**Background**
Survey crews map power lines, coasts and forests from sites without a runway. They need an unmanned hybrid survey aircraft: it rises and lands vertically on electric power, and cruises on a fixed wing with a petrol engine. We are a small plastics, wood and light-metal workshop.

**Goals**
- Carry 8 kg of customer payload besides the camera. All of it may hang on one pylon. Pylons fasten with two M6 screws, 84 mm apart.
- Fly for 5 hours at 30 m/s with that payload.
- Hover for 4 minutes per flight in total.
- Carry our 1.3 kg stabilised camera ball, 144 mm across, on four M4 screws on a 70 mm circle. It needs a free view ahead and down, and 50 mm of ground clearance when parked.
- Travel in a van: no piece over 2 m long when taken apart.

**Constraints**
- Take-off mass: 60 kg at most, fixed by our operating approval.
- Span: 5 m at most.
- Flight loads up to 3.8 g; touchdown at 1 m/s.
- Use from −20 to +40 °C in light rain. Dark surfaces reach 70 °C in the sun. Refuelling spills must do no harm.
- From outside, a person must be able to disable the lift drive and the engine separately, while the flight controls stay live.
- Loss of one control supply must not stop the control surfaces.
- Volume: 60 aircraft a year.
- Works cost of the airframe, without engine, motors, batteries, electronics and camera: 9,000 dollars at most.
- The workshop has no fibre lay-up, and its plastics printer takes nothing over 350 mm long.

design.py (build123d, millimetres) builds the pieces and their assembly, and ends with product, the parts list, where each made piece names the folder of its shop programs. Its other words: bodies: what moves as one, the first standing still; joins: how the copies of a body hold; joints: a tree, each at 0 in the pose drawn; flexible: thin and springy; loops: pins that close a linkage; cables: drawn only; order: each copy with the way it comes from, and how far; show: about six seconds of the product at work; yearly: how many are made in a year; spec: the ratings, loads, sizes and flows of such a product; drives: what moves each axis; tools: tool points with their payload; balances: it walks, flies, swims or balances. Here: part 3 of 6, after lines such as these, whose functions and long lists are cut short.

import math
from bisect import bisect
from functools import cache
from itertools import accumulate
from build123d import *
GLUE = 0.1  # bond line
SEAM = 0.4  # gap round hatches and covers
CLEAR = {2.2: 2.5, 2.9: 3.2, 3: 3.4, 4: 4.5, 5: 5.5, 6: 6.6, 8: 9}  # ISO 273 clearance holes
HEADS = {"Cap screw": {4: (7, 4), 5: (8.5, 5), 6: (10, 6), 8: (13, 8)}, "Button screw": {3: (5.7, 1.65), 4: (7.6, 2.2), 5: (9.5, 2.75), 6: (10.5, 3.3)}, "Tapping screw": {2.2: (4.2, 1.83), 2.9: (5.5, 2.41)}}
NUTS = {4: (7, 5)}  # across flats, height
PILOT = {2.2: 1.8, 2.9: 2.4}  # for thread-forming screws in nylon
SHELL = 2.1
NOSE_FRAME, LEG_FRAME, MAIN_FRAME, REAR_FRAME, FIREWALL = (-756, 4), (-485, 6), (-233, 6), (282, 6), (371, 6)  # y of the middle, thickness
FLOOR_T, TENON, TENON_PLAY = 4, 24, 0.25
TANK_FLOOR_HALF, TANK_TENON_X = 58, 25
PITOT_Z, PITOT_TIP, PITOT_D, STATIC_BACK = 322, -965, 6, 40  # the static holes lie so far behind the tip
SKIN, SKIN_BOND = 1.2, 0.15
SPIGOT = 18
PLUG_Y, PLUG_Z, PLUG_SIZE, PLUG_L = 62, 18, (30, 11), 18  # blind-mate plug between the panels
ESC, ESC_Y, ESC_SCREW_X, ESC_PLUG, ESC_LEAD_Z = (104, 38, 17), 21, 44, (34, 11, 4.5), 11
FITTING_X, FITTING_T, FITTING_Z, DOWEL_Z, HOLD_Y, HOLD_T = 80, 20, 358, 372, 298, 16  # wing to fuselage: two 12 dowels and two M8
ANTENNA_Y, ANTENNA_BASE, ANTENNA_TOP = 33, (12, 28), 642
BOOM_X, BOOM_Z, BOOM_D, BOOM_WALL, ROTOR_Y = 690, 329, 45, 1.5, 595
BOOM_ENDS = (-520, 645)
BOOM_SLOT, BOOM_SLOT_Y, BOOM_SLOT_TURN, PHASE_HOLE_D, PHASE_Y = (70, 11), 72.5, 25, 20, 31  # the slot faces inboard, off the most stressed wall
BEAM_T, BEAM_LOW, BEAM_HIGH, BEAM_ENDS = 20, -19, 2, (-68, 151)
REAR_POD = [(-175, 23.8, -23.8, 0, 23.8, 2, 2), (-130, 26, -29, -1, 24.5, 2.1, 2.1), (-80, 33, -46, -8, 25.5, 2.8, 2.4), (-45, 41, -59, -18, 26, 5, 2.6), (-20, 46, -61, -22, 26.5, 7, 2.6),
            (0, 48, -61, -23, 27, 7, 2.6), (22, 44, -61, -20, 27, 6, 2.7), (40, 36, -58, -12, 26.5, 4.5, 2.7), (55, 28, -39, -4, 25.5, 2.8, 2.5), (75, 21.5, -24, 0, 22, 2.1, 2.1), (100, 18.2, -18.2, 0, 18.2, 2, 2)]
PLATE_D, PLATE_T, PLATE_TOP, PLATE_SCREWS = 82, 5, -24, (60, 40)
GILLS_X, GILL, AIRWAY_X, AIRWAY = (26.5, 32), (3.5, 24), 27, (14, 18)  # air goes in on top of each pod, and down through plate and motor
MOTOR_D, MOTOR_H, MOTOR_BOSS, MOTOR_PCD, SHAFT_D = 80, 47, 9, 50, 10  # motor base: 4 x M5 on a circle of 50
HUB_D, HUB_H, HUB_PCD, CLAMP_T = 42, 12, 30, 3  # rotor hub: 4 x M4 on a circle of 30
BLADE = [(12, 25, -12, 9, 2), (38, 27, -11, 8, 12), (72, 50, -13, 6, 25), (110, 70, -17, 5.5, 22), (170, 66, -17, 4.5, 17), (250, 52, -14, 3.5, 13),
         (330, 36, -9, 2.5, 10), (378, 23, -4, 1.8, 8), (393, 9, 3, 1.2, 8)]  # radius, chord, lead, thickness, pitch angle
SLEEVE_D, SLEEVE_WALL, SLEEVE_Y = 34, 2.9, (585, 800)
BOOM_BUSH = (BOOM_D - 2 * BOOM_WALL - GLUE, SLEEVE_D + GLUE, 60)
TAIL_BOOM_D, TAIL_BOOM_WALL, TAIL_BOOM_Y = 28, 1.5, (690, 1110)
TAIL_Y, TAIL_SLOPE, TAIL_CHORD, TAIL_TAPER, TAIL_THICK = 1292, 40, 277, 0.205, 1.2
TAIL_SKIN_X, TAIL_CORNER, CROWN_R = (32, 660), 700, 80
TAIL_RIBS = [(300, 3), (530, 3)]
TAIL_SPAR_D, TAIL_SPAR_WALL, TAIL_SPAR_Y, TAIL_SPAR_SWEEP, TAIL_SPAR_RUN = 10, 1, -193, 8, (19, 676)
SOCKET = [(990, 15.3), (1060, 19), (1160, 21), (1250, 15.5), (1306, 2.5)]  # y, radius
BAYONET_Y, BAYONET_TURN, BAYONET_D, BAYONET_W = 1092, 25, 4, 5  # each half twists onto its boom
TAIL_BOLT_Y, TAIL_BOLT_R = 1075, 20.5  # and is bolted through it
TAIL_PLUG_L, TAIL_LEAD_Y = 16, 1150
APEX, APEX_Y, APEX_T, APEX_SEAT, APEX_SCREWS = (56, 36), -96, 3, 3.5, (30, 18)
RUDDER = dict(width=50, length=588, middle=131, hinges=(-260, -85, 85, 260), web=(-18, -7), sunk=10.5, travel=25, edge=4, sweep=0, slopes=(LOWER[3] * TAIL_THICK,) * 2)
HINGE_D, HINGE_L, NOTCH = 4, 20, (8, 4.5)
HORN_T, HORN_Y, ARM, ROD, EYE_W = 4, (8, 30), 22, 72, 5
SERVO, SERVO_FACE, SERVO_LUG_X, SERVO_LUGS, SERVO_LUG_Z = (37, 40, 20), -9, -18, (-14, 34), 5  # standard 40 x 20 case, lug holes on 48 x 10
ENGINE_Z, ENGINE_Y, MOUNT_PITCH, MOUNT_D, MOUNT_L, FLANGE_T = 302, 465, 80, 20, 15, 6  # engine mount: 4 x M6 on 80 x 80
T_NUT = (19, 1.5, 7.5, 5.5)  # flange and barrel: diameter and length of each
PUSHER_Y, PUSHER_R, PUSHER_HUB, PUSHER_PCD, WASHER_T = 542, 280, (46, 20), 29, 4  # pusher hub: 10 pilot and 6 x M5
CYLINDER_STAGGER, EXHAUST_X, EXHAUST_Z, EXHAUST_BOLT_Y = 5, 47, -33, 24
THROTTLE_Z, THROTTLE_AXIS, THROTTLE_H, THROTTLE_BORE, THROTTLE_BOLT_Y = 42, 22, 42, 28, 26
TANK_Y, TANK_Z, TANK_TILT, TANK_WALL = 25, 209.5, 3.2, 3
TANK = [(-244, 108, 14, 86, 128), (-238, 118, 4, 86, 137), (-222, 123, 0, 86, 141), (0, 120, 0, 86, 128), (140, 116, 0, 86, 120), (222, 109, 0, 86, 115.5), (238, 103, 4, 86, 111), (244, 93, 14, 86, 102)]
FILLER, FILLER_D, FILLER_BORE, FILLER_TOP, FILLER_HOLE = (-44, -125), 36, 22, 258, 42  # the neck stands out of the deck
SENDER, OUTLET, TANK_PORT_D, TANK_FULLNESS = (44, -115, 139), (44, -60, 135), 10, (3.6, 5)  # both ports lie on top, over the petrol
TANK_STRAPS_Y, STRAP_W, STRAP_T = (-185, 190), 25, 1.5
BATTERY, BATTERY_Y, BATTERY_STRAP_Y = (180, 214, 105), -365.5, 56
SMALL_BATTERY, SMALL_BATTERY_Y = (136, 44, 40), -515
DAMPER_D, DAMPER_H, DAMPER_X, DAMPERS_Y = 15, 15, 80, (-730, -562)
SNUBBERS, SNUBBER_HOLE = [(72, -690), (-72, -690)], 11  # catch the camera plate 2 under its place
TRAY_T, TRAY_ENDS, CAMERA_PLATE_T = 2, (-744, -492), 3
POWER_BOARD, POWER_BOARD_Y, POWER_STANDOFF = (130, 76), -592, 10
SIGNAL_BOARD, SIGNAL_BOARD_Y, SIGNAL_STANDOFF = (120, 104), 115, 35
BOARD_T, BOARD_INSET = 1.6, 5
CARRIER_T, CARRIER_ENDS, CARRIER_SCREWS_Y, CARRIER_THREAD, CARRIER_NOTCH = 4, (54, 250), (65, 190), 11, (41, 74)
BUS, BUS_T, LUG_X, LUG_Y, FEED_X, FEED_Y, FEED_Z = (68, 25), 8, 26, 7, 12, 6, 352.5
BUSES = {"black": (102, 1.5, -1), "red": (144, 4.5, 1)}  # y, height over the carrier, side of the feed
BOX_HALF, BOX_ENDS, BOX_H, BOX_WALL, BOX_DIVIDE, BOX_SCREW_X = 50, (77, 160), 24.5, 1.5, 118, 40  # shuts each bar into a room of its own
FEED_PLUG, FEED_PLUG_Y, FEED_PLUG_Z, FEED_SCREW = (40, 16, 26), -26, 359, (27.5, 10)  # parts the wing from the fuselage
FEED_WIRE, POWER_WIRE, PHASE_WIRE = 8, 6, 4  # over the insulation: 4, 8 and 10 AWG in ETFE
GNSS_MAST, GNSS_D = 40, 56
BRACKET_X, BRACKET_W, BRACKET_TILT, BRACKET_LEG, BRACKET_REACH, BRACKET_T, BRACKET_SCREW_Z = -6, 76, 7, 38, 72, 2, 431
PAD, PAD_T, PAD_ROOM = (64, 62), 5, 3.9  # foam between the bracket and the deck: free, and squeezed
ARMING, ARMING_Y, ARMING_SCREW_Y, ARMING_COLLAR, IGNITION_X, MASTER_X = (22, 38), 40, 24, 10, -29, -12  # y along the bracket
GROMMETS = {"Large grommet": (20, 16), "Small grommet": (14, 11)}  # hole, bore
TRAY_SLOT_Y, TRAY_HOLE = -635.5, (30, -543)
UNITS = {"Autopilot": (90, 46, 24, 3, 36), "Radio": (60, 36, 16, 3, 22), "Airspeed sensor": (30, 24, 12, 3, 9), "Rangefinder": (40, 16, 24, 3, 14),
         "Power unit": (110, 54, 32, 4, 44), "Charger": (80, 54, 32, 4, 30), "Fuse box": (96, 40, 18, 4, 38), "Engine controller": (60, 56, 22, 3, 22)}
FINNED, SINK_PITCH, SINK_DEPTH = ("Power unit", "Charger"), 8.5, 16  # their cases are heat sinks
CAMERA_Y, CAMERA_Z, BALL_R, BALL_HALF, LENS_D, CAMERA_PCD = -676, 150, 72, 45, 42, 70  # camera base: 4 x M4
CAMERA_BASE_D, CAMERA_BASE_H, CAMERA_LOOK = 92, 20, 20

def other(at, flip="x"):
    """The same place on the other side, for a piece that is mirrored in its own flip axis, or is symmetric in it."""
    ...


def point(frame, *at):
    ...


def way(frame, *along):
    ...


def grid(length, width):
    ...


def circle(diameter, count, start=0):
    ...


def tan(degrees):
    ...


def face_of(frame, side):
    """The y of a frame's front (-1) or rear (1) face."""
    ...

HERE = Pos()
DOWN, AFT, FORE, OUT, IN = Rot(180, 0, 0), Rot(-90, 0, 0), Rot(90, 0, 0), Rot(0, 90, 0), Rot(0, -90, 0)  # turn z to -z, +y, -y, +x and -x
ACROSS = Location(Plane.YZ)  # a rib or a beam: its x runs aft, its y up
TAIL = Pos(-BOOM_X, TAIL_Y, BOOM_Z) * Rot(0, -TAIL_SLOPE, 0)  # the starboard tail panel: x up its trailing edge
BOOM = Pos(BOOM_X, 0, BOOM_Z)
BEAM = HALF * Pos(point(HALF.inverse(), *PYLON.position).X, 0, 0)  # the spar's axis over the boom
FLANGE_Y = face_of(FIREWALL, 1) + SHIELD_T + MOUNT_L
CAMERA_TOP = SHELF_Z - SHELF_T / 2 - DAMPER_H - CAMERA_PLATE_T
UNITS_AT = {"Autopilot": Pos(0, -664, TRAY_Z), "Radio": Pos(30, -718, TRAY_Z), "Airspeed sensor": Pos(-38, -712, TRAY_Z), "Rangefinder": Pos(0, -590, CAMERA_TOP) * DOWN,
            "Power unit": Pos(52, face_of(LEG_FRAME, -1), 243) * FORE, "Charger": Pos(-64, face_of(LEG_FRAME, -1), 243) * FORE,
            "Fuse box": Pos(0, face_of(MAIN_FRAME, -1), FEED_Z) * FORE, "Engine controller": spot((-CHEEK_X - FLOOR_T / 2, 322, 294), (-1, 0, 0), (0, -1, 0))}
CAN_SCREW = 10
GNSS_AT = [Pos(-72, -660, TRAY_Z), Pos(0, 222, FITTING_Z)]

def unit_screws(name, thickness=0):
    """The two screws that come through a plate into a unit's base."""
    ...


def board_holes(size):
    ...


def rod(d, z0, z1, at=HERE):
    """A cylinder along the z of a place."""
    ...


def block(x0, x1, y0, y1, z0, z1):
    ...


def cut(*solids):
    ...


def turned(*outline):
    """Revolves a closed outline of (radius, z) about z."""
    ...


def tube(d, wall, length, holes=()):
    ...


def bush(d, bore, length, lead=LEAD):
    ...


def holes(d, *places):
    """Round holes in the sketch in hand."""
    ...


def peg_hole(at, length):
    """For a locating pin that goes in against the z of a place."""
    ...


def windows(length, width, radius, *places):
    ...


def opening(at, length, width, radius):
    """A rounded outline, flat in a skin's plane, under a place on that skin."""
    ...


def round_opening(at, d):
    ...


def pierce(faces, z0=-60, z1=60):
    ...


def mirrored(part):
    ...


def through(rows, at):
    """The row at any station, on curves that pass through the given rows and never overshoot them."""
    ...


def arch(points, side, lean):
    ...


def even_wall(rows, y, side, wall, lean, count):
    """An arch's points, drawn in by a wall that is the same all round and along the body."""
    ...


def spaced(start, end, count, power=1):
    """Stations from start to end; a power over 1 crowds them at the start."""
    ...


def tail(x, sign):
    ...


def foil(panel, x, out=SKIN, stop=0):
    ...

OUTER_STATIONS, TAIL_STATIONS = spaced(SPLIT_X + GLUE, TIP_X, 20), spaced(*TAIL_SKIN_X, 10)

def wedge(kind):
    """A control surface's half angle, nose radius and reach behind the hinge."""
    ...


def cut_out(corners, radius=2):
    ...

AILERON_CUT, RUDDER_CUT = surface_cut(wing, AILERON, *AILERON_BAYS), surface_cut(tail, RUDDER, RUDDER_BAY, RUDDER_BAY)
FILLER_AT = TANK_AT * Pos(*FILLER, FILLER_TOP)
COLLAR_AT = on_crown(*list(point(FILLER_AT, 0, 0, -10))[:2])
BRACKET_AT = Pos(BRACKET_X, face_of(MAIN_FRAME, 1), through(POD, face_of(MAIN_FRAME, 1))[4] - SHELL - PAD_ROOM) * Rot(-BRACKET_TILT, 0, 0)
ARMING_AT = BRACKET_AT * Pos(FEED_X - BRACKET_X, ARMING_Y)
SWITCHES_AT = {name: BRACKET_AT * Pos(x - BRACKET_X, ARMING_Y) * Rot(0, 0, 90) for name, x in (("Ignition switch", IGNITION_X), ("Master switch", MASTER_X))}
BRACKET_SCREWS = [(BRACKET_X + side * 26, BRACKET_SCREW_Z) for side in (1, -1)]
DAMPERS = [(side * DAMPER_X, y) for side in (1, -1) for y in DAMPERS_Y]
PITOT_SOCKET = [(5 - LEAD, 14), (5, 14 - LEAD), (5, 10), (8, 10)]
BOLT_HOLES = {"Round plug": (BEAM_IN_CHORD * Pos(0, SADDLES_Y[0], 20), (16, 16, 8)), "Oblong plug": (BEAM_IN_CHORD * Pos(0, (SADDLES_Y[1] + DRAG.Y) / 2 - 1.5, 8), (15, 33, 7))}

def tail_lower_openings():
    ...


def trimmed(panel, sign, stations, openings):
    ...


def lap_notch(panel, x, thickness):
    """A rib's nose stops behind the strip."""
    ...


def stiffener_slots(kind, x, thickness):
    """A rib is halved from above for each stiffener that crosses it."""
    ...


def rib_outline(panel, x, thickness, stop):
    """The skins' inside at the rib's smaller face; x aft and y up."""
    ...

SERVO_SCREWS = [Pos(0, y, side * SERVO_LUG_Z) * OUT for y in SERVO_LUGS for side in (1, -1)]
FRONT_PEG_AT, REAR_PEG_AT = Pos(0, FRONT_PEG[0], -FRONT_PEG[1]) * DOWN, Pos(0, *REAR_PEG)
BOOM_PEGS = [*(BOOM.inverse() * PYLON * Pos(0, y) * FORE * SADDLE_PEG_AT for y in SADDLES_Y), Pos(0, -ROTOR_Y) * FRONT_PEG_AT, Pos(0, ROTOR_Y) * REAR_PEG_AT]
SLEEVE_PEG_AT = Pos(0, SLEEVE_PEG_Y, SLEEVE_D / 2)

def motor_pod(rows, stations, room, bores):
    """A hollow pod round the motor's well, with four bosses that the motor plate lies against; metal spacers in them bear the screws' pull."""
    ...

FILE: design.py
@cache
def make_rear_pod():
    end, stations = BOOM_ENDS[1] - ROTOR_Y, spaced(REAR_POD[0][0], REAR_POD[-1][0], 25)
    return motor_pod(REAR_POD, stations, [y for y in stations if -115 < y < end], [rod(BOOM_D + 3 * GLUE, -200, end + GLUE, AFT), rod(SLEEVE_D + 3 * GLUE, end, 200, AFT), peg_hole(REAR_PEG_AT, 12)])


@cache
def make_motor_plate():
    with BuildPart() as plate:
        with BuildSketch():
            Circle(PLATE_D / 2)
            holes(4, *grid(*PLATE_SCREWS))  # M4
            holes(24, (0, 0))
            windows(20, 12, 4, (0, PHASE_Y))
            windows(*AIRWAY, 4, (AIRWAY_X, 0), (-AIRWAY_X, 0))
        extrude(amount=-PLATE_T)
        with Locations(*circle(MOTOR_PCD, 4, 45)):
            CounterSinkHole(CLEAR[5] / 2, 5.6, counter_sink_angle=90)  # ISO 10642 M5
    return plate.part


@cache
def make_rotor_clamp():
    with BuildPart() as clamp:
        with BuildSketch():
            Circle(HUB_D / 2)
            holes(SHAFT_D + 1, (0, 0))
            holes(CLEAR[4], *circle(HUB_PCD, 4, 45))
        extrude(amount=CLAMP_T / 2, both=True)
    return clamp.part


BUSH_AT, SLEEVE_AT = Pos(0, BOOM_ENDS[1]) * FORE, Pos(0, SLEEVE_Y[0]) * AFT
BUSH_PEG_AT, SLEEVE_PEGS = BUSH_AT.inverse() * BOOM_PEGS[-1], [SLEEVE_AT.inverse() * at for at in (BOOM_PEGS[-1], SLEEVE_PEG_AT)]


@cache
def make_boom_bush():
    with BuildPart() as part:
        add(bush(*BOOM_BUSH))
        cut(peg_hole(BUSH_PEG_AT, 16))
    return part.part


@cache
def make_tail_sleeve():
    return tube(SLEEVE_D, SLEEVE_WALL, SLEEVE_Y[1] - SLEEVE_Y[0], [peg_hole(at, 16) for at in SLEEVE_PEGS])


TAIL_BOOM_AT = TAIL * Rot(0, -BAYONET_TURN / 2, 0)
TAIL_BOLT_AT = Pos(0, TAIL_BOLT_Y - TAIL_Y, TAIL_BOLT_R)
TAIL_BOOM_PEG_AT, TAIL_BOOM_BOLT_AT = TAIL_BOOM_AT.inverse() * other(BOOM * SLEEVE_PEG_AT), TAIL_BOOM_AT.inverse() * TAIL * TAIL_BOLT_AT


def bayonet_slot():
    """The L-shaped slot, seen along the pin when the tail is half way through its twist."""
    side = TAIL_BOOM_D / 2 * math.sin(math.radians(BAYONET_TURN / 2)) - 0.15
    x0, x1, x2 = -side - BAYONET_W / 2, -side + BAYONET_W / 2, side + BAYONET_W / 2
    y0, y1, y2 = BAYONET_Y - TAIL_Y - BAYONET_D / 2 - 0.15, BAYONET_Y - TAIL_Y + BAYONET_D / 2 + 0.15, TAIL_BOOM_Y[1] - TAIL_Y + 5
    with BuildSketch() as sketch:
        with BuildLine():
            FilletPolyline((x0, y2), (x0, y0), (x2, y0), (x2, y1), (x1, y1), (x1, y2), radius=1.6, close=True)
        make_face()
    return sketch.sketch.face()


@cache
def make_starboard_tail_boom():
    with BuildPart() as boom:
        with BuildSketch(Plane.XZ.offset(TAIL_Y - TAIL_BOOM_Y[1])):
            Circle(TAIL_BOOM_D / 2)
            Circle(TAIL_BOOM_D / 2 - TAIL_BOOM_WALL, mode=Mode.SUBTRACT)
        extrude(amount=TAIL_BOOM_Y[1] - TAIL_BOOM_Y[0])
        pierce([bayonet_slot()], 0, TAIL_BOOM_D)
        cut(peg_hole(TAIL_BOOM_PEG_AT, 10), rod(CLEAR[4], -2 * TAIL_BOLT_R, 0, TAIL_BOOM_BOLT_AT))
    return boom.part


def make_port_tail_boom():
    return mirrored(make_starboard_tail_boom())


# ---------------------------------------------------------------- tail

TAIL_SPAR_AT = Pos(0, TAIL_SPAR_Y, 0) * Rot(0, 0, TAIL_SPAR_SWEEP) * OUT


@cache
def make_starboard_tail_upper_skin():
    return trimmed(tail, 1, TAIL_STATIONS, [cut_out(RUDDER_CUT)])


@cache
def make_starboard_tail_lower_skin():
    return trimmed(tail, -1, TAIL_STATIONS, [cut_out(RUDDER_CUT), *tail_lower_openings()])


def make_port_tail_upper_skin():
    return mirrored(make_starboard_tail_upper_skin())


def make_port_tail_lower_skin():
    return mirrored(make_starboard_tail_lower_skin())


@cache
def make_tail_rib(number):
    x, thickness = TAIL_RIBS[number - 1]
    with BuildPart() as rib:
        with BuildSketch():
            add(rib_outline(tail, x, thickness, wedge(RUDDER)[2] - RUDDER["web"][0] + 0.6))
            lap_notch(tail, x, thickness)
            stiffener_slots("Tail", x, thickness)
            with Locations((TAIL_SPAR_Y + x * tan(TAIL_SPAR_SWEEP), 0)):
                SlotOverall(TAIL_SPAR_D + 0.8, TAIL_SPAR_D + 2 * GLUE, mode=Mode.SUBTRACT)
        extrude(amount=thickness / 2, both=True)
    return rib.part


@cache
def make_tail_spar():
    return tube(TAIL_SPAR_D, TAIL_SPAR_WALL, TAIL_SPAR_RUN[1] - TAIL_SPAR_RUN[0])


def tail_length(start, end, out=SKIN, stop=0):
    return Solid.make_loft([foil(tail, x, out, stop) for x in (start, end)], ruled=True)

@cache
def make_starboard_tail_socket():
    """The pod that twists onto the tail boom, with the root of the panel."""
    root, end = TAIL_SKIN_X[0] - GLUE, TAIL_BOOM_Y[1] - TAIL_Y
    outline = [(r, y - TAIL_Y) for y, r in SOCKET]
    with BuildPart() as socket:
        with BuildSketch():
            with BuildLine():
                Spline(*outline)
                Polyline(outline[-1], (0, outline[-1][1]), (0, outline[0][1]), outline[0])
            make_face()
        revolve(axis=Axis.Y)
        add([tail_length(0, root), tail_length(root - 1, root + SPIGOT - 2, -0.15, 24), rod(9, -2 * TAIL_BOLT_R, 0, TAIL_BOLT_AT)])
        cut(rod(CLEAR[4], -TAIL_BOLT_R, 0, TAIL_BOLT_AT), rod(5, -2 * TAIL_BOLT_R, -TAIL_BOLT_R, TAIL_BOLT_AT))  # for an M4 heat-set insert
        cut(rod(TAIL_BOOM_D + 0.3, outline[0][1] - 1, end + GLUE, AFT), rod(TAIL_BOOM_D - 3, end, -70, AFT))
        cut(tail_length(4, root + SPIGOT, -1.8, 60) & block(0, 60, TAIL_LEAD_Y - TAIL_Y - 14, -70, -20, 20))
        cut(rod(TAIL_SPAR_D + 3 * GLUE, TAIL_SPAR_RUN[0] - GLUE, 80, TAIL_SPAR_AT), rod(BAYONET_D + 0.1, 0, 30, Pos(0, BAYONET_Y - TAIL_Y)))
    return socket.part


CROWN_TANGENT = CROWN_R * tan(TAIL_SLOPE / 2)
CROWN_TOP = Pos(TAIL_CORNER, 0, 0) * Rot(0, TAIL_SLOPE, 0)  # x along the flat top
CROWN_HALF = BOOM_X - TAIL_CORNER * math.cos(math.radians(TAIL_SLOPE))
APEX_AT = CROWN_TOP * Pos(CROWN_HALF, APEX_Y, APEX_SEAT)


def crown_run(out, stop, end):
    """The section, led round the corner and along the flat top."""
    bend = TAIL_CORNER - CROWN_TANGENT
    section = Face(foil(tail, bend, out, stop))
    return [Solid.revolve(section, TAIL_SLOPE, Axis((bend, 0, -CROWN_R), (0, 1, 0))), Solid.extrude(CROWN_TOP * Pos(CROWN_TANGENT - bend, 0, 0) * section, way(CROWN_TOP, end - CROWN_TANGENT, 0, 0))]


@cache
def make_starboard_tail_crown():
    top = TAIL_SKIN_X[1] + GLUE
    with BuildPart() as crown:
        add([tail_length(top, TAIL_CORNER - CROWN_TANGENT), *crown_run(SKIN, 0, CROWN_HALF - GLUE), tail_length(top - SPIGOT + 2, top + 1, -0.15, 24)])
        cut(*crown_run(-0.3, 24, CROWN_HALF - APEX[0] / 2 - 3))
        cut(rod(5, 0, 45, CROWN_TOP * Pos(CROWN_HALF, -64, 0) * IN), rod(TAIL_SPAR_D + 3 * GLUE, 600, TAIL_SPAR_RUN[1] + 4, TAIL_SPAR_AT))
        cut(APEX_AT * block(-APEX[0] / 2 - SEAM, 1, -APEX[1] / 2 - SEAM, APEX[1] / 2 + SEAM, 0, 10))
        cut(*(rod(5, -8, 0, APEX_AT * Pos(x, y)) for x, y in grid(*APEX_SCREWS) if x < 0))  # for M4 heat-set inserts
    return crown.part


def make_port_tail_socket():
    return mirrored(make_starboard_tail_socket())


def make_port_tail_crown():
    return mirrored(make_starboard_tail_crown())


@cache
def make_apex_plate():
    """Ties the two halves."""
    with BuildPart() as plate:
        with BuildSketch():
            RectangleRounded(*APEX, 3)
            holes(CLEAR[4], *grid(*APEX_SCREWS))
        extrude(amount=APEX_T / 2, both=True)
    return plate.part


# ---------------------------------------------------------------- equipment plates, tank and boards, all

def seen_from_above(places):
    return [(at.position.X, at.position.Y) for at in places]


CARRIER_SCREWS = [(side * FITTING_X, y) for side in (1, -1) for y in CARRIER_SCREWS_Y]
BUSES_AT = {colour: Pos(0, y, FITTING_Z + rise) for colour, (y, rise, _) in BUSES.items()}
LUGS, BOX_SCREWS = grid(2 * LUG_X, 2 * LUG_Y), [(side * BOX_SCREW_X, BOX_DIVIDE + 3) for side in (1, -1)]
FEED_PLUG_AT = Pos(0, FEED_PLUG_Y, FEED_PLUG_Z) * AFT
FEED_SCREWS = [(side * FEED_SCREW[0], FEED_PLUG_Y + FEED_SCREW[1]) for side in (1, -1)]
SIGNAL_POSTS = [(x, SIGNAL_BOARD_Y + y) for x, y in board_holes(SIGNAL_BOARD)]
POWER_POSTS = [(x, POWER_BOARD_Y + y) for x, y in board_holes(POWER_BOARD)]
TRAY_UNITS = ("Autopilot", "Radio", "Airspeed sensor")
CAMERA_SCREWS = [(x, CAMERA_Y + y) for x, y in circle(CAMERA_PCD, 4, 45)]


@cache
def make_carrier():
    """Hangs under the root fittings; two prongs reach ahead under the spar for the feeds' socket."""
    (front, rear), (notch, notch_end) = CARRIER_ENDS, CARRIER_NOTCH
    with BuildPart() as carrier:
        with BuildSketch():
            with Locations((0, (front + rear) / 2)):
                RectangleRounded(2 * FITTING_X + FITTING_T, rear - front, 6)
            with Locations((0, FEED_PLUG_Y)):
                RectangleRounded(2 * FEED_SCREW[0] + 14, notch_end - FEED_PLUG_Y, 4, align=(Align.CENTER, Align.MIN))
            windows(notch, 2 * (notch_end - FEED_PLUG_Y), 6, (0, FEED_PLUG_Y))
            holes(CLEAR[4], *CARRIER_SCREWS, *seen_from_above(GNSS_AT[1:]))
            holes(CLEAR[3], *SIGNAL_POSTS, *FEED_SCREWS, *BOX_SCREWS)
        extrude(amount=CARRIER_T / 2, both=True)
    return carrier.part


@cache
def make_bus_bar():
    """Each lug is screwed straight onto the copper. The other bar is the same, turned over."""
    with BuildPart() as bar:
        with BuildSketch():
            Rectangle(*BUS)
            holes(5, *LUGS)  # M5
            holes(6, (FEED_X, FEED_Y))  # M6
        extrude(amount=BUS_T / 2, both=True)
    return bar.part


def box_outline(less):
    with Locations((0, sum(BOX_ENDS) / 2)):
        RectangleRounded(2 * (BOX_HALF - less), BOX_ENDS[1] - BOX_ENDS[0] - 2 * less, 3 - less)


@cache
def make_bus_box():
    """A seat for each bar, a wall between them, and a notch for each lead. The positive bar lies higher, so that its feed clears the other."""
    with BuildPart() as box:
        with BuildSketch():
            box_outline(0)
        extrude(amount=BOX_H)
        with BuildSketch(Plane.XY.offset(BOX_WALL)):
            box_outline(BOX_WALL)
            with Locations((0, BOX_DIVIDE)):
                Rectangle(2 * BOX_HALF, 2, mode=Mode.SUBTRACT)
            holes(8, *BOX_SCREWS)
        extrude(amount=BOX_H, mode=Mode.SUBTRACT)
        for y, rise, side in BUSES.values():
            with Locations((0, y)):
                Box(BUS[0] + 3, BUS[1] + 3, rise + 3, align=(Align.CENTER, Align.CENTER, Align.MIN))
            with Locations((0, y, rise - GLUE)):
                Box(BUS[0] + 4 * GLUE, BUS[1] + 4 * GLUE, BUS_T, align=(Align.CENTER, Align.CENTER, Align.MIN), mode=Mode.SUBTRACT)
            for wire, at, reach in ((FEED_WIRE, Pos(side * FEED_X, y) * FORE, (0, y - BOX_ENDS[0] + 1)), *((POWER_WIRE, Pos(0, y + row) * FORE * OUT, (-BOX_HALF, BOX_HALF)) for row in (LUG_Y, -LUG_Y))):
                with BuildSketch(Plane(at * Pos(0, rise + BUS_T + lug_axis(wire) + BOX_H / 2, reach[0]))):
                    SlotCenterToCenter(BOX_H, wire + 0.8, rotation=90)
                extrude(amount=reach[1] - reach[0], mode=Mode.SUBTRACT)
        cut(*(rod(PILOT[2.9], 0, BOX_H, Pos(*at)) for at in BOX_SCREWS))
    return box.part


@cache
def make_bus_lid():
    with BuildPart() as lid:
        with BuildSketch():
            box_outline(0)
            holes(CLEAR[2.9], *BOX_SCREWS)
        extrude(amount=BOX_WALL)
    return lid.part


@cache
def make_avionics_tray():
    front, rear = TRAY_ENDS
    with BuildPart() as tray:
        with BuildSketch():
            with Locations((0, (front + rear) / 2)):
                RectangleRounded(2 * DAMPER_X + 24, rear - front, 10)
            holes(CLEAR[4], *DAMPERS, *seen_from_above(GNSS_AT[:1]))
            holes(CLEAR[3], *POWER_POSTS, *seen_from_above(at for name in TRAY_UNITS for at in unit_screws(name)))
            holes(8, TRAY_HOLE)
            windows(44, 8, 3.5, (-15, TRAY_SLOT_Y))
            windows(40, 60, 6, *((side * (SMALL_BATTERY[0] / 2 + 20), SMALL_BATTERY_Y + 10) for side in (1, -1)))
        extrude(amount=TRAY_T / 2, both=True)
    return tray.part


@cache
def make_camera_plate():
    with BuildPart() as plate:
        with BuildSketch():
            with Locations((0, sum(DAMPERS_Y) / 2)):
                RectangleRounded(2 * DAMPER_X + 18, DAMPERS_Y[1] - DAMPERS_Y[0] + 18, 9)
            holes(CLEAR[4], *DAMPERS, *CAMERA_SCREWS)
            holes(CLEAR[3], *seen_from_above(unit_screws("Rangefinder")))
            holes(24, (0, CAMERA_Y))
            holes(8, *seen_from_above([UNITS_AT["Rangefinder"]]))
            holes(SNUBBER_HOLE, *SNUBBERS)
            windows(28, 96, 10, *((side * (DAMPER_X - 16), DAMPERS_Y[1] - 64) for side in (1, -1)))
        extrude(amount=CAMERA_PLATE_T / 2, both=True)
    return plate.part


BRACKET_DOWN = Rot(BRACKET_TILT, 0, 0)  # the leg, from the top flange
BRACKET_DROP = BRACKET_AT.position.Z - BRACKET_SCREW_Z


def bracket_openings(play=0.4, bush_d=6.2, screw_d=CLEAR[3]):
    """For the arming socket, the switches and the socket's two screws; from the bracket's corner."""
    socket, *switches = (BRACKET_AT.inverse() * at for at in (ARMING_AT, *SWITCHES_AT.values()))
    return [opening(socket, ARMING[0] - 4 + play, ARMING[1] - 4 + play, 1), *(round_opening(at, bush_d) for at in switches),
            *(round_opening(socket * Pos(0, side * ARMING_SCREW_Y), screw_d) for side in (1, -1))]


@cache
def make_switch_bracket():
    """Its top lies along the deck."""
    with BuildPart() as bracket:
        with BuildSketch(Plane.YZ):
            with BuildLine():
                faces = []
                for depth in (0, BRACKET_T):
                    foot = point(BRACKET_DOWN, 0, depth, -BRACKET_LEG)
                    faces.append(FilletPolyline((foot.Y, foot.Z), (depth * tan(45 + BRACKET_TILT / 2), -depth), (BRACKET_REACH, -depth), radius=2 * BRACKET_T - depth))
                Line(faces[0] @ 0, faces[1] @ 0)
                Line(faces[0] @ 1, faces[1] @ 1)
            make_face()
        extrude(amount=BRACKET_W / 2, both=True)
        pierce(bracket_openings(), -BRACKET_T, 0)
        cut(*(rod(CLEAR[4], -1, BRACKET_T + 1, BRACKET_DOWN * Pos(x - BRACKET_X, 0, -BRACKET_DROP) * AFT) for x, _ in BRACKET_SCREWS))
    return bracket.part


@cache
def make_switch_gasket():
    """Closed-cell foam, drawn free; the deck squeezes it round the socket and each switch."""
    with BuildPart() as gasket:
        with BuildSketch():
            with Locations((0, ARMING_Y)):
                RectangleRounded(*PAD, 4)
            add(bracket_openings(0, 12, 6), mode=Mode.SUBTRACT)
        extrude(amount=PAD_T)
    return gasket.part


@cache
def make_pusher_washer():
    with BuildPart() as washer:
        with BuildSketch():
            Circle(PUSHER_HUB[0] / 2)
            holes(11, (0, 0))
            holes(CLEAR[5], *circle(PUSHER_PCD, 6))
        extrude(amount=WASHER_T / 2, both=True)
    return washer.part


TANK_ROWS = [(*row, *TANK_FULLNESS) for row in TANK]
SENDER_AT, OUTLET_AT = Pos(*SENDER), Pos(*OUTLET)


def tank_body(wall=0):
    """The tank with its filler neck and the pads for level sender and outlet; with a wall, the room inside."""
    end = TANK[-1][0] - wall
    with BuildPart() as part:
        stations = [-end * math.cos(math.pi * k / 28) for k in range(29)]
        add(Solid.make_loft([Wire([arch(even_wall(TANK_ROWS, y, side, wall, 0, 16), side, 0) for side in (-1, 1)]) for y in stations]))
        stubs = [rod(FILLER_D - 2 * wall, 110, FILLER_TOP - wall, Pos(*FILLER)), *(rod(30 - 2 * wall, -25, -wall, at) for at in (SENDER_AT, OUTLET_AT))]
        add(stubs if wall else [stub.fillet(TANK_WALL, stub.edges().sort_by(Axis.Z)[-1:]) for stub in stubs])
        if wall:
            fillet([edge for edge in part.edges(Select.NEW) if edge.bounding_box().size.X > 15], wall - 0.5)
            fillet(part.edges().sort_by(Axis.Z)[-1], 1.2)
    return part.part


@cache
def make_tank():
    with BuildPart() as tank:
        add(tank_body())
        cut(tank_body(TANK_WALL))
        cut(rod(FILLER_BORE, FILLER_TOP - 10, FILLER_TOP, Pos(*FILLER)), *(rod(TANK_PORT_D, -10, 0, at) for at in (SENDER_AT, OUTLET_AT)))
    return tank.part


def board(size):
    with BuildPart() as part:
        with BuildSketch():
            RectangleRounded(*size, 3)
            holes(3.2, *board_holes(size))
        extrude(amount=BOARD_T)
    return part.part


@cache
def make_power_board():
    return board(POWER_BOARD)


@cache
def make_signal_board():
    return board(SIGNAL_BOARD)


# ---------------------------------------------------------------- bought: lift drives and engine

def tapped(d, depth, places):
    """Tapped holes that run against the z of their places."""
    return [(d, depth, at) for at in places]


# The tapped holes of bought units: diameter, depth and place
TAPS = {"Lift motor stator": tapped(5, 9, [Pos(*at) * DOWN for at in circle(MOTOR_PCD, 4, 45)]),
        "Lift motor rotor": tapped(4, 12, [Pos(*at, MOTOR_H + MOTOR_BOSS) for at in circle(HUB_PCD, 4, 45)]),
        "Speed controller": tapped(3, 7, [Pos(side * ESC_SCREW_X, 0) * DOWN for side in (1, -1)]),
        "Engine": tapped(5, 10, [*(Pos(side * EXHAUST_X, side * CYLINDER_STAGGER + y, EXHAUST_Z) * DOWN for side in (1, -1) for y in (EXHAUST_BOLT_Y, -EXHAUST_BOLT_Y)),
                                 *(Pos(0, side * THROTTLE_BOLT_Y, THROTTLE_Z) for side in (1, -1))]),
        "Crankshaft": tapped(5, 10, [Pos(*at) for at in circle(PUSHER_PCD, 6)]),
        "Engine mount": tapped(6, 8, [Pos(0, 0, MOUNT_L)]),
        "Damper": tapped(4, 7.5, [Pos(0, 0, DAMPER_H)]),
        "Servo arm": tapped(3, HORN_T, [Pos(HORN_T / 2, 0, -ARM) * OUT]),
        "Camera base": tapped(4, 9, [Pos(*at) for at in circle(CAMERA_PCD, 4, 45)]),
        "Arming socket": tapped(3, 6, [Pos(0, side * ARMING_SCREW_Y, -BRACKET_T) for side in (1, -1)]),
        "Feed socket": tapped(3, 6, [FEED_PLUG_AT.inverse() * Pos(*at, FITTING_Z) * DOWN for at in FEED_SCREWS]),
        "T-nut": tapped(6, T_NUT[1] + T_NUT[3], [Pos(0, 0, T_NUT[1])]),
        "Antenna base": tapped(6, 9, [Pos(0, 0, ANTENNA_BASE[1])]),
        "Satellite antenna": tapped(4, 10, [DOWN]),
        "Short spacer": tapped(3, POWER_STANDOFF, [DOWN]),
        "Long spacer": tapped(3, SIGNAL_STANDOFF, [DOWN]),
        **{name: tapped(3, 7, [Pos(side * CAN_SCREW, 0) * DOWN for side in (1, -1)]) for name in ("Fuel pump", "Fuel filter")},
        **{name: tapped(d, 8, [Pos(side * half, 0) * DOWN for side in (1, -1)]) for name, (*_, d, half) in UNITS.items()}}
# Their studs, which run from z = 0 down: diameter and length
STUDS = {"Engine mount": (6, 10), "Damper": (4, 10), "Shoulder screw": (3, HORN_T), "Antenna base": (6, 12), "Whip antenna": (6, 7), "Pitot probe": (6, 7), "Hose nipple": (6, 6)}
BEARINGS_Z, BEARING = (2, 34), (22, 6)  # 6900


def tap(name):
    cut(*(rod(d, -depth, 0, at) for d, depth, at in TAPS[name]))


@cache
def make_motor_stator():
    """Vented base, bearing tube and the wound pack with its 24 slots; z runs down from the motor plate."""
    seat = BEARING[0] / 2
    with BuildPart() as stator:
        add(turned((seat, 0), (36, 0), (38, 2), (38, 10), (15, 10), (15, 14), (34, 14), (34, 38), (15, 38), (15, 40), (seat, 40)))
        cut(*(Rot(0, 0, 15 * k) * block(22, 35, -0.8, 0.8, 13, 39) for k in range(24)))
        pierce([opening(Pos(side * AIRWAY_X, 0), *AIRWAY, 4) for side in (1, -1)], 0, 10)
        tap("Lift motor stator")
    return stator.part


@cache
def make_motor_bearing():
    return bush(BEARING[0], SHAFT_D + 0.06, BEARING[1], 0.3)


@cache
def make_motor_rotor():
    """The bell with its magnets and cooling holes, on the shaft."""
    bell, boss, shaft = MOTOR_D / 2, MOTOR_H + MOTOR_BOSS, SHAFT_D / 2
    with BuildPart() as rotor:
        add(turned((0, 1), (shaft, 1), (shaft, 40.5), (shaft + 2, 40.5), (shaft + 2, 42), (34.6, 42), (34.6, 11), (bell, 11), (bell, MOTOR_H - 4), (bell - 4, MOTOR_H),
                   (HUB_D / 2, MOTOR_H), (HUB_D / 2, boss), (shaft, boss), (shaft, boss + HUB_H + 2), (0, boss + HUB_H + 2)))
        cut(*(rod(9, 41, MOTOR_H, Pos(*at)) for at in circle(56, 10)))
        tap("Lift motor rotor")
    return rotor.part


def propeller(size, hub, high, screws, screw):
    """Two blades that turn clockwise, seen from the side to which they pull; size is their scale."""
    sections, root, tip = [], BLADE[0][0], BLADE[-1][0]
    for k in range(15):
        radius, chord, lead, thick, pitch = through(BLADE, root + (tip - root) * (1 - math.cos(math.pi * k / 14)) / 2)
        lead, chord = lead * size, chord * size
        back = Edge.make_bezier((0, lead, 0), (0, lead, 0.7 * thick), (0, lead + 0.35 * chord, 1.1 * thick), (0, lead + chord, 0.3))
        face = Edge.make_bezier((0, lead + chord, -0.3), (0, lead + 0.35 * chord, -0.3 * thick), (0, lead, -0.6 * thick), (0, lead, 0))
        sections.append(Pos(radius * size, 0, -1.5) * Rot(-pitch, 0, 0) * Wire([back, Edge.make_line(back @ 1, face @ 0), face]))
    blade = Solid.make_loft(sections)
    with BuildPart() as part:
        Cylinder(hub / 2, high)
        add([Rot(0, 0, turn) * blade for turn in (90, 270)])
        cut(rod(SHAFT_D + 0.1, -high, high), *(rod(CLEAR[screw], -high, high, Pos(*at)) for at in screws))
    return part.part


@cache
def make_clockwise_rotor():
    return propeller(1, HUB_D, HUB_H, circle(HUB_PCD, 4, 45), 4)


@cache
def make_anticlockwise_rotor():
    return mirrored(make_clockwise_rotor())


@cache
def make_pusher():
    return propeller(PUSHER_R / BLADE[-1][0], *PUSHER_HUB, circle(PUSHER_PCD, 6), 5)


def case(length, width, high, radius=4):
    with BuildPart() as part:
        with BuildSketch():
            RectangleRounded(length, width, radius)
        extrude(amount=high)
        chamfer(part.edges().group_by(Axis.Z)[-1], 1)
    return part.part


ESC_PLUG_AT = Pos(ESC[0] / 2, 0, ESC_LEAD_Z) * ACROSS


@cache
def make_speed_controller():
    with BuildPart() as controller:
        add(case(*ESC))
        cut(ESC_PLUG_AT * block(-14, 14, -2.5, 2.5, -5.5, 0))
        tap("Speed controller")
    return controller.part


@cache
def make_motor_plug():
    with BuildPart() as plug:
        add([case(*ESC_PLUG, 2), block(-14.02, 14.02, -2.52, 2.52, -5, 0)])
    return plug.part


DRIVER_Y, DRIVER_T = PUSHER_Y - PUSHER_HUB[1] / 2 - ENGINE_Y, 10  # the face that the propeller is bolted to
IGNITION = (32, -65, -40, 48)  # half width, front, back, top
PLUG_CAP_X, GENERATOR_Y = 117, -113


@cache
def make_engine():
    """A flat twin with its starter-generator and ignition box, about the middle of its crank."""
    flange = FLANGE_Y - ENGINE_Y
    with BuildPart() as engine:
        add(AFT * turned((0, GENERATOR_Y), (32, GENERATOR_Y), (35, GENERATOR_Y + 3), (35, flange), (38, flange), (38, 36), (20, DRIVER_Y - DRIVER_T - 1), (0, DRIVER_Y - DRIVER_T - 1)))
        add(Pos(0, flange) * AFT * case(MOUNT_PITCH + 20, MOUNT_PITCH + 20, FLANGE_T, 10))
        for side, turn in ((1, OUT), (-1, IN)):
            cylinder = Pos(0, side * CYLINDER_STAGGER) * turn
            add(cylinder * turned((0, 0), (25, 0), (25, 102), (18, 110), (7, 110), (7, PLUG_CAP_X + 7), (0, PLUG_CAP_X + 7)))
            with BuildSketch(*(Plane(cylinder * Pos(0, 0, x)) for x in range(62, 100, 6))):
                RectangleRounded(66, 66, 14)
            extrude(amount=2)
            add(Pos(side * EXHAUST_X, side * CYLINDER_STAGGER, EXHAUST_Z) * case(22, 2 * EXHAUST_BOLT_Y + 14, 20))
        add([Pos(0, 0, THROTTLE_Z) * DOWN * case(40, 2 * THROTTLE_BOLT_Y + 12, 14), block(-IGNITION[0], IGNITION[0], *IGNITION[1:3], 15, IGNITION[3])])
        cut(rod(15.1, -60, DRIVER_Y, AFT), rod(THROTTLE_BORE, 0, THROTTLE_Z), *(rod(CLEAR[6], flange, flange + FLANGE_T, Pos(x, 0, z) * AFT) for x, z in grid(MOUNT_PITCH, MOUNT_PITCH)))
        cut(*(rod(16, EXHAUST_Z, -10, Pos(side * EXHAUST_X, side * CYLINDER_STAGGER)) for side in (1, -1)))
        tap("Engine")
    return engine.part


@cache
def make_crankshaft():
    """z runs aft from the propeller's face. Pusher hub: a pilot of 10 and 6 x M5."""
    with BuildPart() as crank:
        add([rod(15, -DRIVER_Y - 59, -DRIVER_T), rod(PUSHER_HUB[0], -DRIVER_T, 0), rod(SHAFT_D, 0, PUSHER_HUB[1] + WASHER_T + 2)])
        tap("Crankshaft")
    return crank.part


MUFFLER_FLANGE_T = 4


@cache
def make_muffler():
    with BuildPart() as muffler:
        add(DOWN * case(22, 2 * EXHAUST_BOLT_Y + 14, MUFFLER_FLANGE_T))
        add(turned((0, 0), (10, 0), (10, -14), (18, -20), (18, -76), (6, -84), (6, -101), (0, -101)))
        add([rod(39, z - 2, z + 2) for z in (-30, -66)])
        cut(turned((0, 0), (8, 0), (8, -15), (16.8, -21), (16.8, -75), (5, -83), (5, -101), (0, -101)))
        cut(*(rod(CLEAR[5], -MUFFLER_FLANGE_T, 0, Pos(0, side * EXHAUST_BOLT_Y)) for side in (1, -1)))
    return muffler.part


@cache
def make_throttle_body():
    """With its injector, and the butterfly's servo on one side."""
    with BuildPart() as throttle:
        add([case(40, 2 * THROTTLE_BOLT_Y + 12, MUFFLER_FLANGE_T), case(36, 36, THROTTLE_H - 8), rod(34, 0, THROTTLE_H), block(-40, -17, -12, 12, 8, THROTTLE_H - 8)])
        cut(rod(THROTTLE_BORE, 0, THROTTLE_H), rod(4.1, -30, 17, Pos(0, 0, THROTTLE_AXIS) * OUT), *(rod(CLEAR[5], 0, MUFFLER_FLANGE_T, Pos(0, side * THROTTLE_BOLT_Y)) for side in (1, -1)))
    return throttle.part


@cache
def make_butterfly():
    with BuildPart() as butterfly:
        add([rod(THROTTLE_BORE - 0.4, -0.5, 0.5), rod(4, -29.8, 16.8, OUT)])
    return butterfly.part


@cache
def make_air_filter():
    return turned((17, 0), (25, 0), (25, 22), (20, 27), (0, 27), (0, 20), (17, 20))


def bobbin(name, d, high):
    """A rubber mount with a stud at one end and a tapped hole at the other."""
    with BuildPart() as part:
        add([rod(d, 0, high), rod(STUDS[name][0], -STUDS[name][1], 0)])
        tap(name)
    return part.part


@cache
def make_engine_mount():
    return bobbin("Engine mount", MOUNT_D, MOUNT_L)


@cache
def make_damper():
    return bobbin("Damper", DAMPER_D, DAMPER_H)


CAN_R, PUMP_L, FILTER_L, BARB_L = 12, 32, 40, 9


def barb(d):
    return turned((0, 0), (0.4 * d, 0), (0.4 * d, BARB_L - 3), (d / 2, BARB_L - 3), (0.35 * d, BARB_L), (0, BARB_L))


def can(name, length):
    with BuildPart() as part:
        add([rod(2 * CAN_R, -length / 2, length / 2, Pos(0, 0, CAN_R) * OUT), block(-14, 14, -7, 7, 0, 8)])
        add([Pos(side * length / 2, 0, CAN_R) * turn * barb(4) for side, turn in ((1, OUT), (-1, IN))])
        tap(name)
    return part.part


@cache
def make_fuel_pump():
    return can("Fuel pump", PUMP_L)


@cache
def make_fuel_filter():
    return can("Fuel filter", FILTER_L)


def tank_seal(d):
    """The outline of a rubber seal whose lip catches inside the tank's wall."""
    return [(d / 2 - 1, -9), (d / 2 + 0.4, -4.4), (d / 2 + 0.4, -3.8), (d / 2, -3.8), (d / 2, 0)]


@cache
def make_filler_cap():
    """A quarter turn of the finger bar swells the plug in the tank's neck; the vent, with its roll-over valve, runs through the middle."""
    with BuildPart() as cap:
        add([turned((0, -9), *tank_seal(FILLER_BORE), (17.5, 0), (17.5, 3), (16, 5), (0, 5)), Pos(0, 0, 4) * case(30, 7, 11, 3)])
        cut(rod(2, -9, 15))
    return cap.part


@cache
def make_level_sender():
    return turned((0, -128), (4, -128), *tank_seal(TANK_PORT_D), (12, 0), (12, 6), (0, 6))


OUTLET_BARB = Pos(0, 5, 7) * AFT


@cache
def make_tank_outlet():
    """An elbow; the pick-up hose hangs on its stem."""
    with BuildPart() as outlet:
        add([turned((0, -40), (4, -40), *tank_seal(TANK_PORT_D), (9, 0), (9, 2), (6, 2), (6, 11), (0, 11)), OUTLET_BARB * barb(6)])
        cut(rod(2.6, -40, 8.5), rod(2.4, -5, BARB_L, OUTLET_BARB))
    return outlet.part


@cache
def make_filler_grommet():
    """Sits in the deck and grips the tank's neck, so that spilt petrol runs off outside; z is square to the deck."""
    hole, low = FILLER_HOLE / 2 - 0.15, -SHELL - 0.6
    with BuildPart() as grommet:
        add(turned((0, low - 2), (hole - 0.4, low - 2), (hole + 0.7, low), (hole, low), (hole, 0), (hole + 4, 0), (hole + 3, 2), (0, 2)))
        cut(rod(FILLER_D - 0.8, -30, 10, COLLAR_AT.inverse() * FILLER_AT))
    return grommet.part


@cache
def make_t_nut():
    """Its prongs are left out"""
    flange, thickness, barrel, length = T_NUT
    return turned((3, -length), (barrel / 2, -length), (barrel / 2, 0), (flange / 2, 0), (flange / 2, thickness), (3, thickness))


def strap(outline):
    """Webbing, wound round an outline that is seen from the front."""
    with BuildPart() as part:
        with BuildSketch(Plane.XZ):
            add(outline)
            offset(amount=STRAP_T)
            add(outline, mode=Mode.SUBTRACT)
        extrude(amount=STRAP_W / 2, both=True)
    return part.part


def box_strap(width, under, high):
    return strap(Face(Wire.make_polygon([(-width / 2, -under), (width / 2, -under), (width / 2, high), (-width / 2, high)])))


@cache
def make_battery_strap():
    return box_strap(BATTERY[0], FLOOR_T, BATTERY[2])


@cache
def make_small_strap():
    return box_strap(SMALL_BATTERY[0], TRAY_T, SMALL_BATTERY[2])


@cache
def make_tank_strap(y):
    _, half, _, mid, top, *_ = through(TANK_ROWS, y - STRAP_W / 2)
    flank = lambda crown, fullness, turns: [((half + 0.3) * math.cos(t) ** (2 / fullness), mid + (crown - mid) * math.sin(t) ** (2 / fullness)) for t in map(math.radians, turns)]
    side = [(TANK_FLOOR_HALF, -FLOOR_T), *flank(-0.3, TANK_FULLNESS[0], (58, 48, 38, 28, 18, 9, 3, 0.5)), *flank(top + 0.3, TANK_FULLNESS[1], (0.05, 1.5, 6, 14, 24, 34, 44, 54, 64, 74, 83))]
    with BuildSketch() as outline:
        with BuildLine():
            Spline(*side[1:], (0, top + 0.3), *((-x, z) for x, z in side[:0:-1]))
            Polyline(side[1], side[0], (-side[0][0], side[0][1]), (-side[1][0], side[1][1]))
        make_face()
    return strap(outline.sketch.face())


# ---------------------------------------------------------------- bought: servos and linkages

@cache
def make_servo():
    length, depth, high = SERVO
    with BuildPart() as servo:
        add([block(SERVO_FACE - length, SERVO_FACE, -high / 2, depth - high / 2, -high / 2, high / 2), block(SERVO_LUG_X, SERVO_LUG_X + 2.5, SERVO_LUGS[0] - 3, SERVO_LUGS[1] + 3, -high / 2 + 1, high / 2 - 1)])
        add(rod(13, SERVO_FACE, SERVO_FACE + 2.5, OUT))
        cut(rod(6.1, SERVO_FACE - 10, 0, OUT), *(rod(CLEAR[2.9], SERVO_LUG_X, SERVO_FACE, at) for at in SERVO_SCREWS))
    return servo.part


@cache
def make_servo_arm():
    """The output shaft with the arm on its 25-tooth spline."""
    with BuildPart() as arm:
        with BuildSketch(Plane.YZ):
            Circle(5.5)
            with Locations((0, -ARM / 2)):
                SlotCenterToCenter(ARM, 8, rotation=90)
        extrude(amount=HORN_T / 2, both=True)
        add(rod(6, SERVO_FACE - 9.8, 0, OUT))
        tap("Servo arm")
    return arm.part


@cache
def make_pushrod():
    with BuildPart() as pushrod:
        add([rod(3, 0, ROD, FORE), *(rod(8, -EYE_W / 2, EYE_W / 2, Pos(0, y) * OUT) for y in (0, -ROD)), rod(4.8, 0, 16, FORE), rod(4.8, ROD - 16, ROD, FORE)])
        cut(*(rod(4.1, -EYE_W, EYE_W, Pos(0, y) * OUT) for y in (0, -ROD)))
    return pushrod.part


@cache
def make_shoulder_screw():
    d, length = STUDS["Shoulder screw"]
    with BuildPart() as screw:
        add(turned((0, -length), (d / 2, -length), (d / 2, 0), (2, 0), (2, EYE_W + 0.4), (3.5, EYE_W + 0.4), (3.5, EYE_W + 3), (0, EYE_W + 3)))
        hex_socket(2, EYE_W + 1.5, EYE_W + 3)
    return screw.part


@cache
def make_hinge_fork():
    with BuildPart() as fork:
        add([rod(HINGE_D, 2.6, HINGE_L + 1, FORE), rod(HINGE_D, -1.9, 1.9, OUT), block(-1.9, 1.9, -4, 0, -1.2, 1.2)])
        cut(block(-0.85, 0.85, -2.6, 3, -3, 3))
        add(rod(1.5, -1, 1, OUT))
    return fork.part


@cache
def make_hinge_tongue():
    with BuildPart() as tongue:
        add([rod(HINGE_D, 3, HINGE_L, AFT), rod(HINGE_D, -0.75, 0.75, OUT), block(-0.75, 0.75, 0, 4, -1.2, 1.2)])
        cut(rod(1.6, -1, 1, OUT))
    return tongue.part


# ---------------------------------------------------------------- bought: camera and electrics

NECK_TOP = CAMERA_TOP - CAMERA_BASE_H - CAMERA_Z - 0.5
WINDOW_Y = 66


@cache
def make_camera_base():
    with BuildPart() as base:
        add(turned((0, 0), (CAMERA_BASE_D / 2, 0), (CAMERA_BASE_D / 2, -CAMERA_BASE_H), (20, -CAMERA_BASE_H), (20, -CAMERA_BASE_H + 12), (0, -CAMERA_BASE_H + 12)))
        tap("Camera base")
    return base.part


def ball_slice(radius, half):
    return OUT * (Solid.make_sphere(radius) & block(-radius - 1, radius + 1, -radius - 1, radius + 1, -half, half))


@cache
def make_camera_yoke():
    with BuildPart() as yoke:
        add([OUT * Solid.make_sphere(BALL_R), turned((0, 20), (56, 20), (56, NECK_TOP - 8), (48, NECK_TOP), (19.95, NECK_TOP), (19.95, NECK_TOP + 12), (0, NECK_TOP + 12))])
        cut(ball_slice(BALL_R + 0.6, BALL_HALF + 0.5))
        add([rod(19.9, BALL_HALF - 8, BALL_HALF + 2, turn) for turn in (OUT, IN)])
    return yoke.part


@cache
def make_camera_ball():
    with BuildPart() as ball:
        add(ball_slice(BALL_R, BALL_HALF))
        cut(rod(LENS_D, WINDOW_Y - 2, BALL_R + 1, FORE), *(rod(20, BALL_HALF - 8.2, BALL_HALF, turn) for turn in (OUT, IN)))
    return ball.part


@cache
def make_camera_window():
    return rod(LENS_D, 0, 2)


@cache
def make_unit(name):
    length, width, high, *_ = UNITS[name]
    with BuildPart() as unit:
        add(case(length, width, high))
        if name in FINNED:
            with Locations((0, 0, high)), GridLocations(SINK_PITCH, 0, 2 * int((length / 2 - 4) / SINK_PITCH) + 1, 1):
                Box(1.5, width - 4, SINK_DEPTH, align=(Align.CENTER, Align.CENTER, Align.MIN))
        tap(name)
    return unit.part


@cache
def make_lift_battery():
    with BuildPart() as battery:
        add(case(*BATTERY, 6))
        with BuildSketch(Plane.XZ.offset(-STRAP_W / 2)):
            with Locations((0, BATTERY[2])):
                RectangleRounded(110, 56, 14)
            windows(106, 52, 12, (0, BATTERY[2]))
        extrude(amount=STRAP_W)
    return battery.part


@cache
def make_avionics_battery():
    return case(*SMALL_BATTERY)


@cache
def make_satellite_antenna():
    with BuildPart() as antenna:
        add(turned((0, 0), (6, 0), (6, GNSS_MAST), (GNSS_D / 2, GNSS_MAST), (GNSS_D / 2, GNSS_MAST + 9), (GNSS_D / 2 - 6, GNSS_MAST + 14), (0, GNSS_MAST + 14)))
        tap("Satellite antenna")
    return antenna.part

@cache
def make_antenna_base():
    """Stays in the wing with its coaxial lead, sealed to the skin; the whip screws into it from outside."""
    return bobbin("Antenna base", *ANTENNA_BASE)


@cache
def make_whip_antenna():
    d, length = STUDS["Whip antenna"]
    top = ANTENNA_TOP - BEAM.position.Z - BEAM_HIGH - ANTENNA_BASE[1]
    return turned((0, -length), (d / 2, -length), (d / 2, 0), (6, 0), (6, 17), (4.5, 27), (4, top - 3), (2, top), (0, top))


@cache
def make_blanking_plug(name):
    """z runs out of the skin's outer face; the barb catches behind the skin, and the crown clears the screws' heads."""
    hole, wall = opening(HERE, *BOLT_HOLES[name][1]).outer_wire(), SKIN + 0.3
    with BuildPart() as plug:
        for wider, z0, z1 in ((2, 0, 1), (0.2, 1, 2.6), (-GLUE, -wall, 0), (0.5, -wall - 1, -wall)):
            extrude(Pos(0, 0, z0) * Face(hole.offset_2d(wider)), amount=z1 - z0, dir=(0, 0, 1))
        extrude(Pos(0, 0, 1.6) * Face(hole.offset_2d(-0.9)), amount=wall + 3, dir=(0, 0, -1), mode=Mode.SUBTRACT)
    return plug.part


PITOT_SEAT = face_of(NOSE_FRAME, -1) - PITOT_SOCKET[-1][1]


@cache
def make_pitot_probe():
    """z runs forward from its socket. The inner tube brings the total pressure, and the ring round it the static one from four holes."""
    d, length = STUDS["Pitot probe"]
    tip, tail_end = PITOT_SEAT - PITOT_TIP, -PITOT_SOCKET[0][1] - 9
    static = tip - STATIC_BACK
    with BuildPart() as probe:
        add(turned((0.6, tail_end), (1.1, tail_end), (1.1, static + 2), (1.9, static + 2), (1.9, -length), (d / 2, -length), (PITOT_D / 2, tip - 5), (1.4, tip), (0.6, tip)))
        cut(*(rod(1, 1.5, 4, Pos(0, 0, static) * Rot(0, 0, turn) * OUT) for turn in range(45, 360, 90)))
    return probe.part


NIPPLE_AT, NIPPLE_L = Pos(0, PITOT_SEAT + PITOT_SOCKET[0][1], PITOT_Z) * AFT, 10
NIPPLE_BARBS = [Pos(0, 0, NIPPLE_L), Pos(-4, 0, 3) * IN]  # total and static


@cache
def make_hose_nipple():
    """The probe's inner tube is sealed in its far end."""
    d, length = STUDS["Hose nipple"]
    with BuildPart() as nipple:
        add([rod(d, -length, 0), Rot(0, 0, 30) * hexagon(9, 0, NIPPLE_L), *(at * barb(4) for at in NIPPLE_BARBS)])
        cut(rod(3.8, -length, 5), rod(2.24, 0, 9.5), *(rod(1.6, -4, BARB_L, at) for at in NIPPLE_BARBS))
    return nipple.part


@cache
def make_grommet(name):
    """z runs out of the frame's front face; the barb catches behind the frame."""
    (hole, bore), wall = (size / 2 for size in GROMMETS[name]), MAIN_FRAME[1] + 0.1
    return turned((bore, -wall - 1.4), (hole - 0.4, -wall - 1.4), (hole + 0.4, -wall), (hole - 0.05, -wall), (hole - 0.05, 0), (hole + 2, 0), (hole + 2, 1.5), (bore + 1, 1.5), (bore, 0.5))


@cache
def make_arming_socket():
    width, length = ARMING
    with BuildPart() as socket:
        add([Pos(0, 0, -BRACKET_T) * DOWN * case(width, 2 * ARMING_SCREW_Y + 10, 6, 2), Pos(0, 0, -BRACKET_T) * DOWN * case(width, length, 18, 2), Pos(0, 0, -BRACKET_T) * case(width - 4, length - 4, BRACKET_T + ARMING_COLLAR, 2)])
        cut(block(-6, 6, -14, 14, -8, ARMING_COLLAR))
        tap("Arming socket")
    return socket.part


@cache
def make_arming_plug():
    with BuildPart() as plug:
        add([block(-6.02, 6.02, -14.02, 14.02, -7.5, ARMING_COLLAR), Pos(0, 0, ARMING_COLLAR) * case(ARMING[0] - 4, ARMING[1] - 4, 22)])
        cut(rod(10, -20, 20, Pos(0, 0, ARMING_COLLAR + 13) * OUT))
    return plug.part


@cache
def make_feed_socket():
    """z runs aft from its mouth; its two ears lie on the carrier."""
    x, y = FEED_SCREW
    with BuildPart() as socket:
        add([case(*FEED_PLUG, 2), FEED_PLUG_AT.inverse() * Pos(0, FEED_PLUG_Y + y, FITTING_Z) * case(2 * x + 12, 14, 6, 2)])
        cut(block(-17, 17, -5, 5, 0, 14))
        tap("Feed socket")
    return socket.part


@cache
def make_feed_plug():
    with BuildPart() as plug:
        add([DOWN * case(*FEED_PLUG, 2), block(-17.02, 17.02, -5.02, 5.02, 0, 13.5)])
    return plug.part


@cache
def make_switch():
    with BuildPart() as switch:
        add([block(-6.5, 6.5, -4, 4, -13, -BRACKET_T), turned((0, -BRACKET_T), (3, -BRACKET_T), (3, 6), (1.3, 6), (1.6, 19), (0, 20))])
        add([block(x - 0.4, x + 0.4, -1, 1, -18, -13) for x in (4, -4)])
    return switch.part


@cache
def make_switch_nut():
    with BuildPart() as nut:
        add(hexagon(10, 0, 3.2))
        cut(rod(6, 0, 3.2))
    return nut.part


def lug_axis(wire):
    return (wire + 3) / 2


def lug_end(wire):
    return 3.5 * wire


@cache
def make_lug(screw, wire):
    """A ring lug that lies on z = 0, with its barrel along x."""
    with BuildPart() as lug:
        with BuildSketch():
            Circle(screw + 0.5)
            Rectangle(2 * screw + 2, screw + 2, align=(Align.MIN, Align.CENTER))
            holes(CLEAR[screw], (0, 0))
        extrude(amount=wire / 4)
        add(rod(wire + 2.9, screw + 3, lug_end(wire), Pos(0, 0, lug_axis(wire)) * OUT))
    return lug.part


@cache
def make_wing_socket():
    """z runs from the joint into the centre wing."""
    with BuildPart() as socket:
        add(case(*PLUG_SIZE, PLUG_L, 2))
        cut(block(-12, 12, -3, 3, 0, 9))
    return socket.part


@cache
def make_wing_plug():
    with BuildPart() as plug:
        add([case(*PLUG_SIZE, PLUG_L, 2), block(-11.8, 11.8, -2.8, 2.8, -10, 0)])
    return plug.part


TAIL_BORE = TAIL_BOOM_D - 2 * TAIL_BOOM_WALL


@cache
def make_tail_receptacle():
    return turned((0, -TAIL_PLUG_L), (TAIL_BORE / 2 - 0.05, -TAIL_PLUG_L), (TAIL_BORE / 2 - 0.05, 0), (5, 0), (5, -11), (0, -11))


@cache
def make_tail_plug():
    return turned((0, -10), (4.9, -10), (4.9, 0), (TAIL_BORE / 2 - 0.05, 0), (TAIL_BORE / 2 - 0.05, TAIL_PLUG_L), (0, TAIL_PLUG_L))


@cache
def make_led():
    with BuildPart() as led:
        add([rod(5.8, 0, 1), rod(5, 1, 6.1), Pos(0, 0, 6.1) * Solid.make_sphere(2.5, angle1=0), block(-1.5, 1.5, -0.25, 0.25, -4, 0)])
    return led.part


# ---------------------------------------------------------------- bought: fasteners

def hexagon(flats, z0, z1):
    return Solid.extrude(Face(Wire.make_polygon([(x, y, z0) for x, y in circle(flats / math.cos(math.pi / 6), 6)])), (0, 0, z1 - z0))


def hex_socket(flats, z0, z1):
    cut(hexagon(flats, z0, z1))


@cache
def make_screw(kind, d, length):
    r = d / 2
    with BuildPart() as screw:
        if kind == "Countersunk screw":
            add(turned((0, -length), (r, -length), (r, -0.62 * d), (1.12 * d, 0), (0, 0)))
            hex_socket(0.6 * d, -0.4 * d, 0)
        else:
            across, high = HEADS[kind][d]
            tip = [(0.2, -length), (r, 0.8 * d - length)] if kind == "Tapping screw" else [(r - 0.1 * d, -length), (r, 0.1 * d - length)]
            crown = [(across / 2, 0.9 * high), (0.45 * across, high)] if kind == "Cap screw" else [(across / 2, 0.2 * high), (0.43 * across, 0.55 * high), (0.28 * across, high)]
            add(turned((0, -length), *tip, (r, 0), (across / 2, 0), *crown, (0, high)))
            hex_socket(0.75 * d if kind == "Cap screw" else 0.6 * d, 0.4 * high, high)
    return screw.part


@cache
def make_nut(d):
    flats, high = NUTS[d]
    with BuildPart() as nut:
        add([hexagon(flats, 0, 0.65 * high), rod(0.9 * flats, 0, high)])
        cut(rod(d, 0, high))
    return nut.part
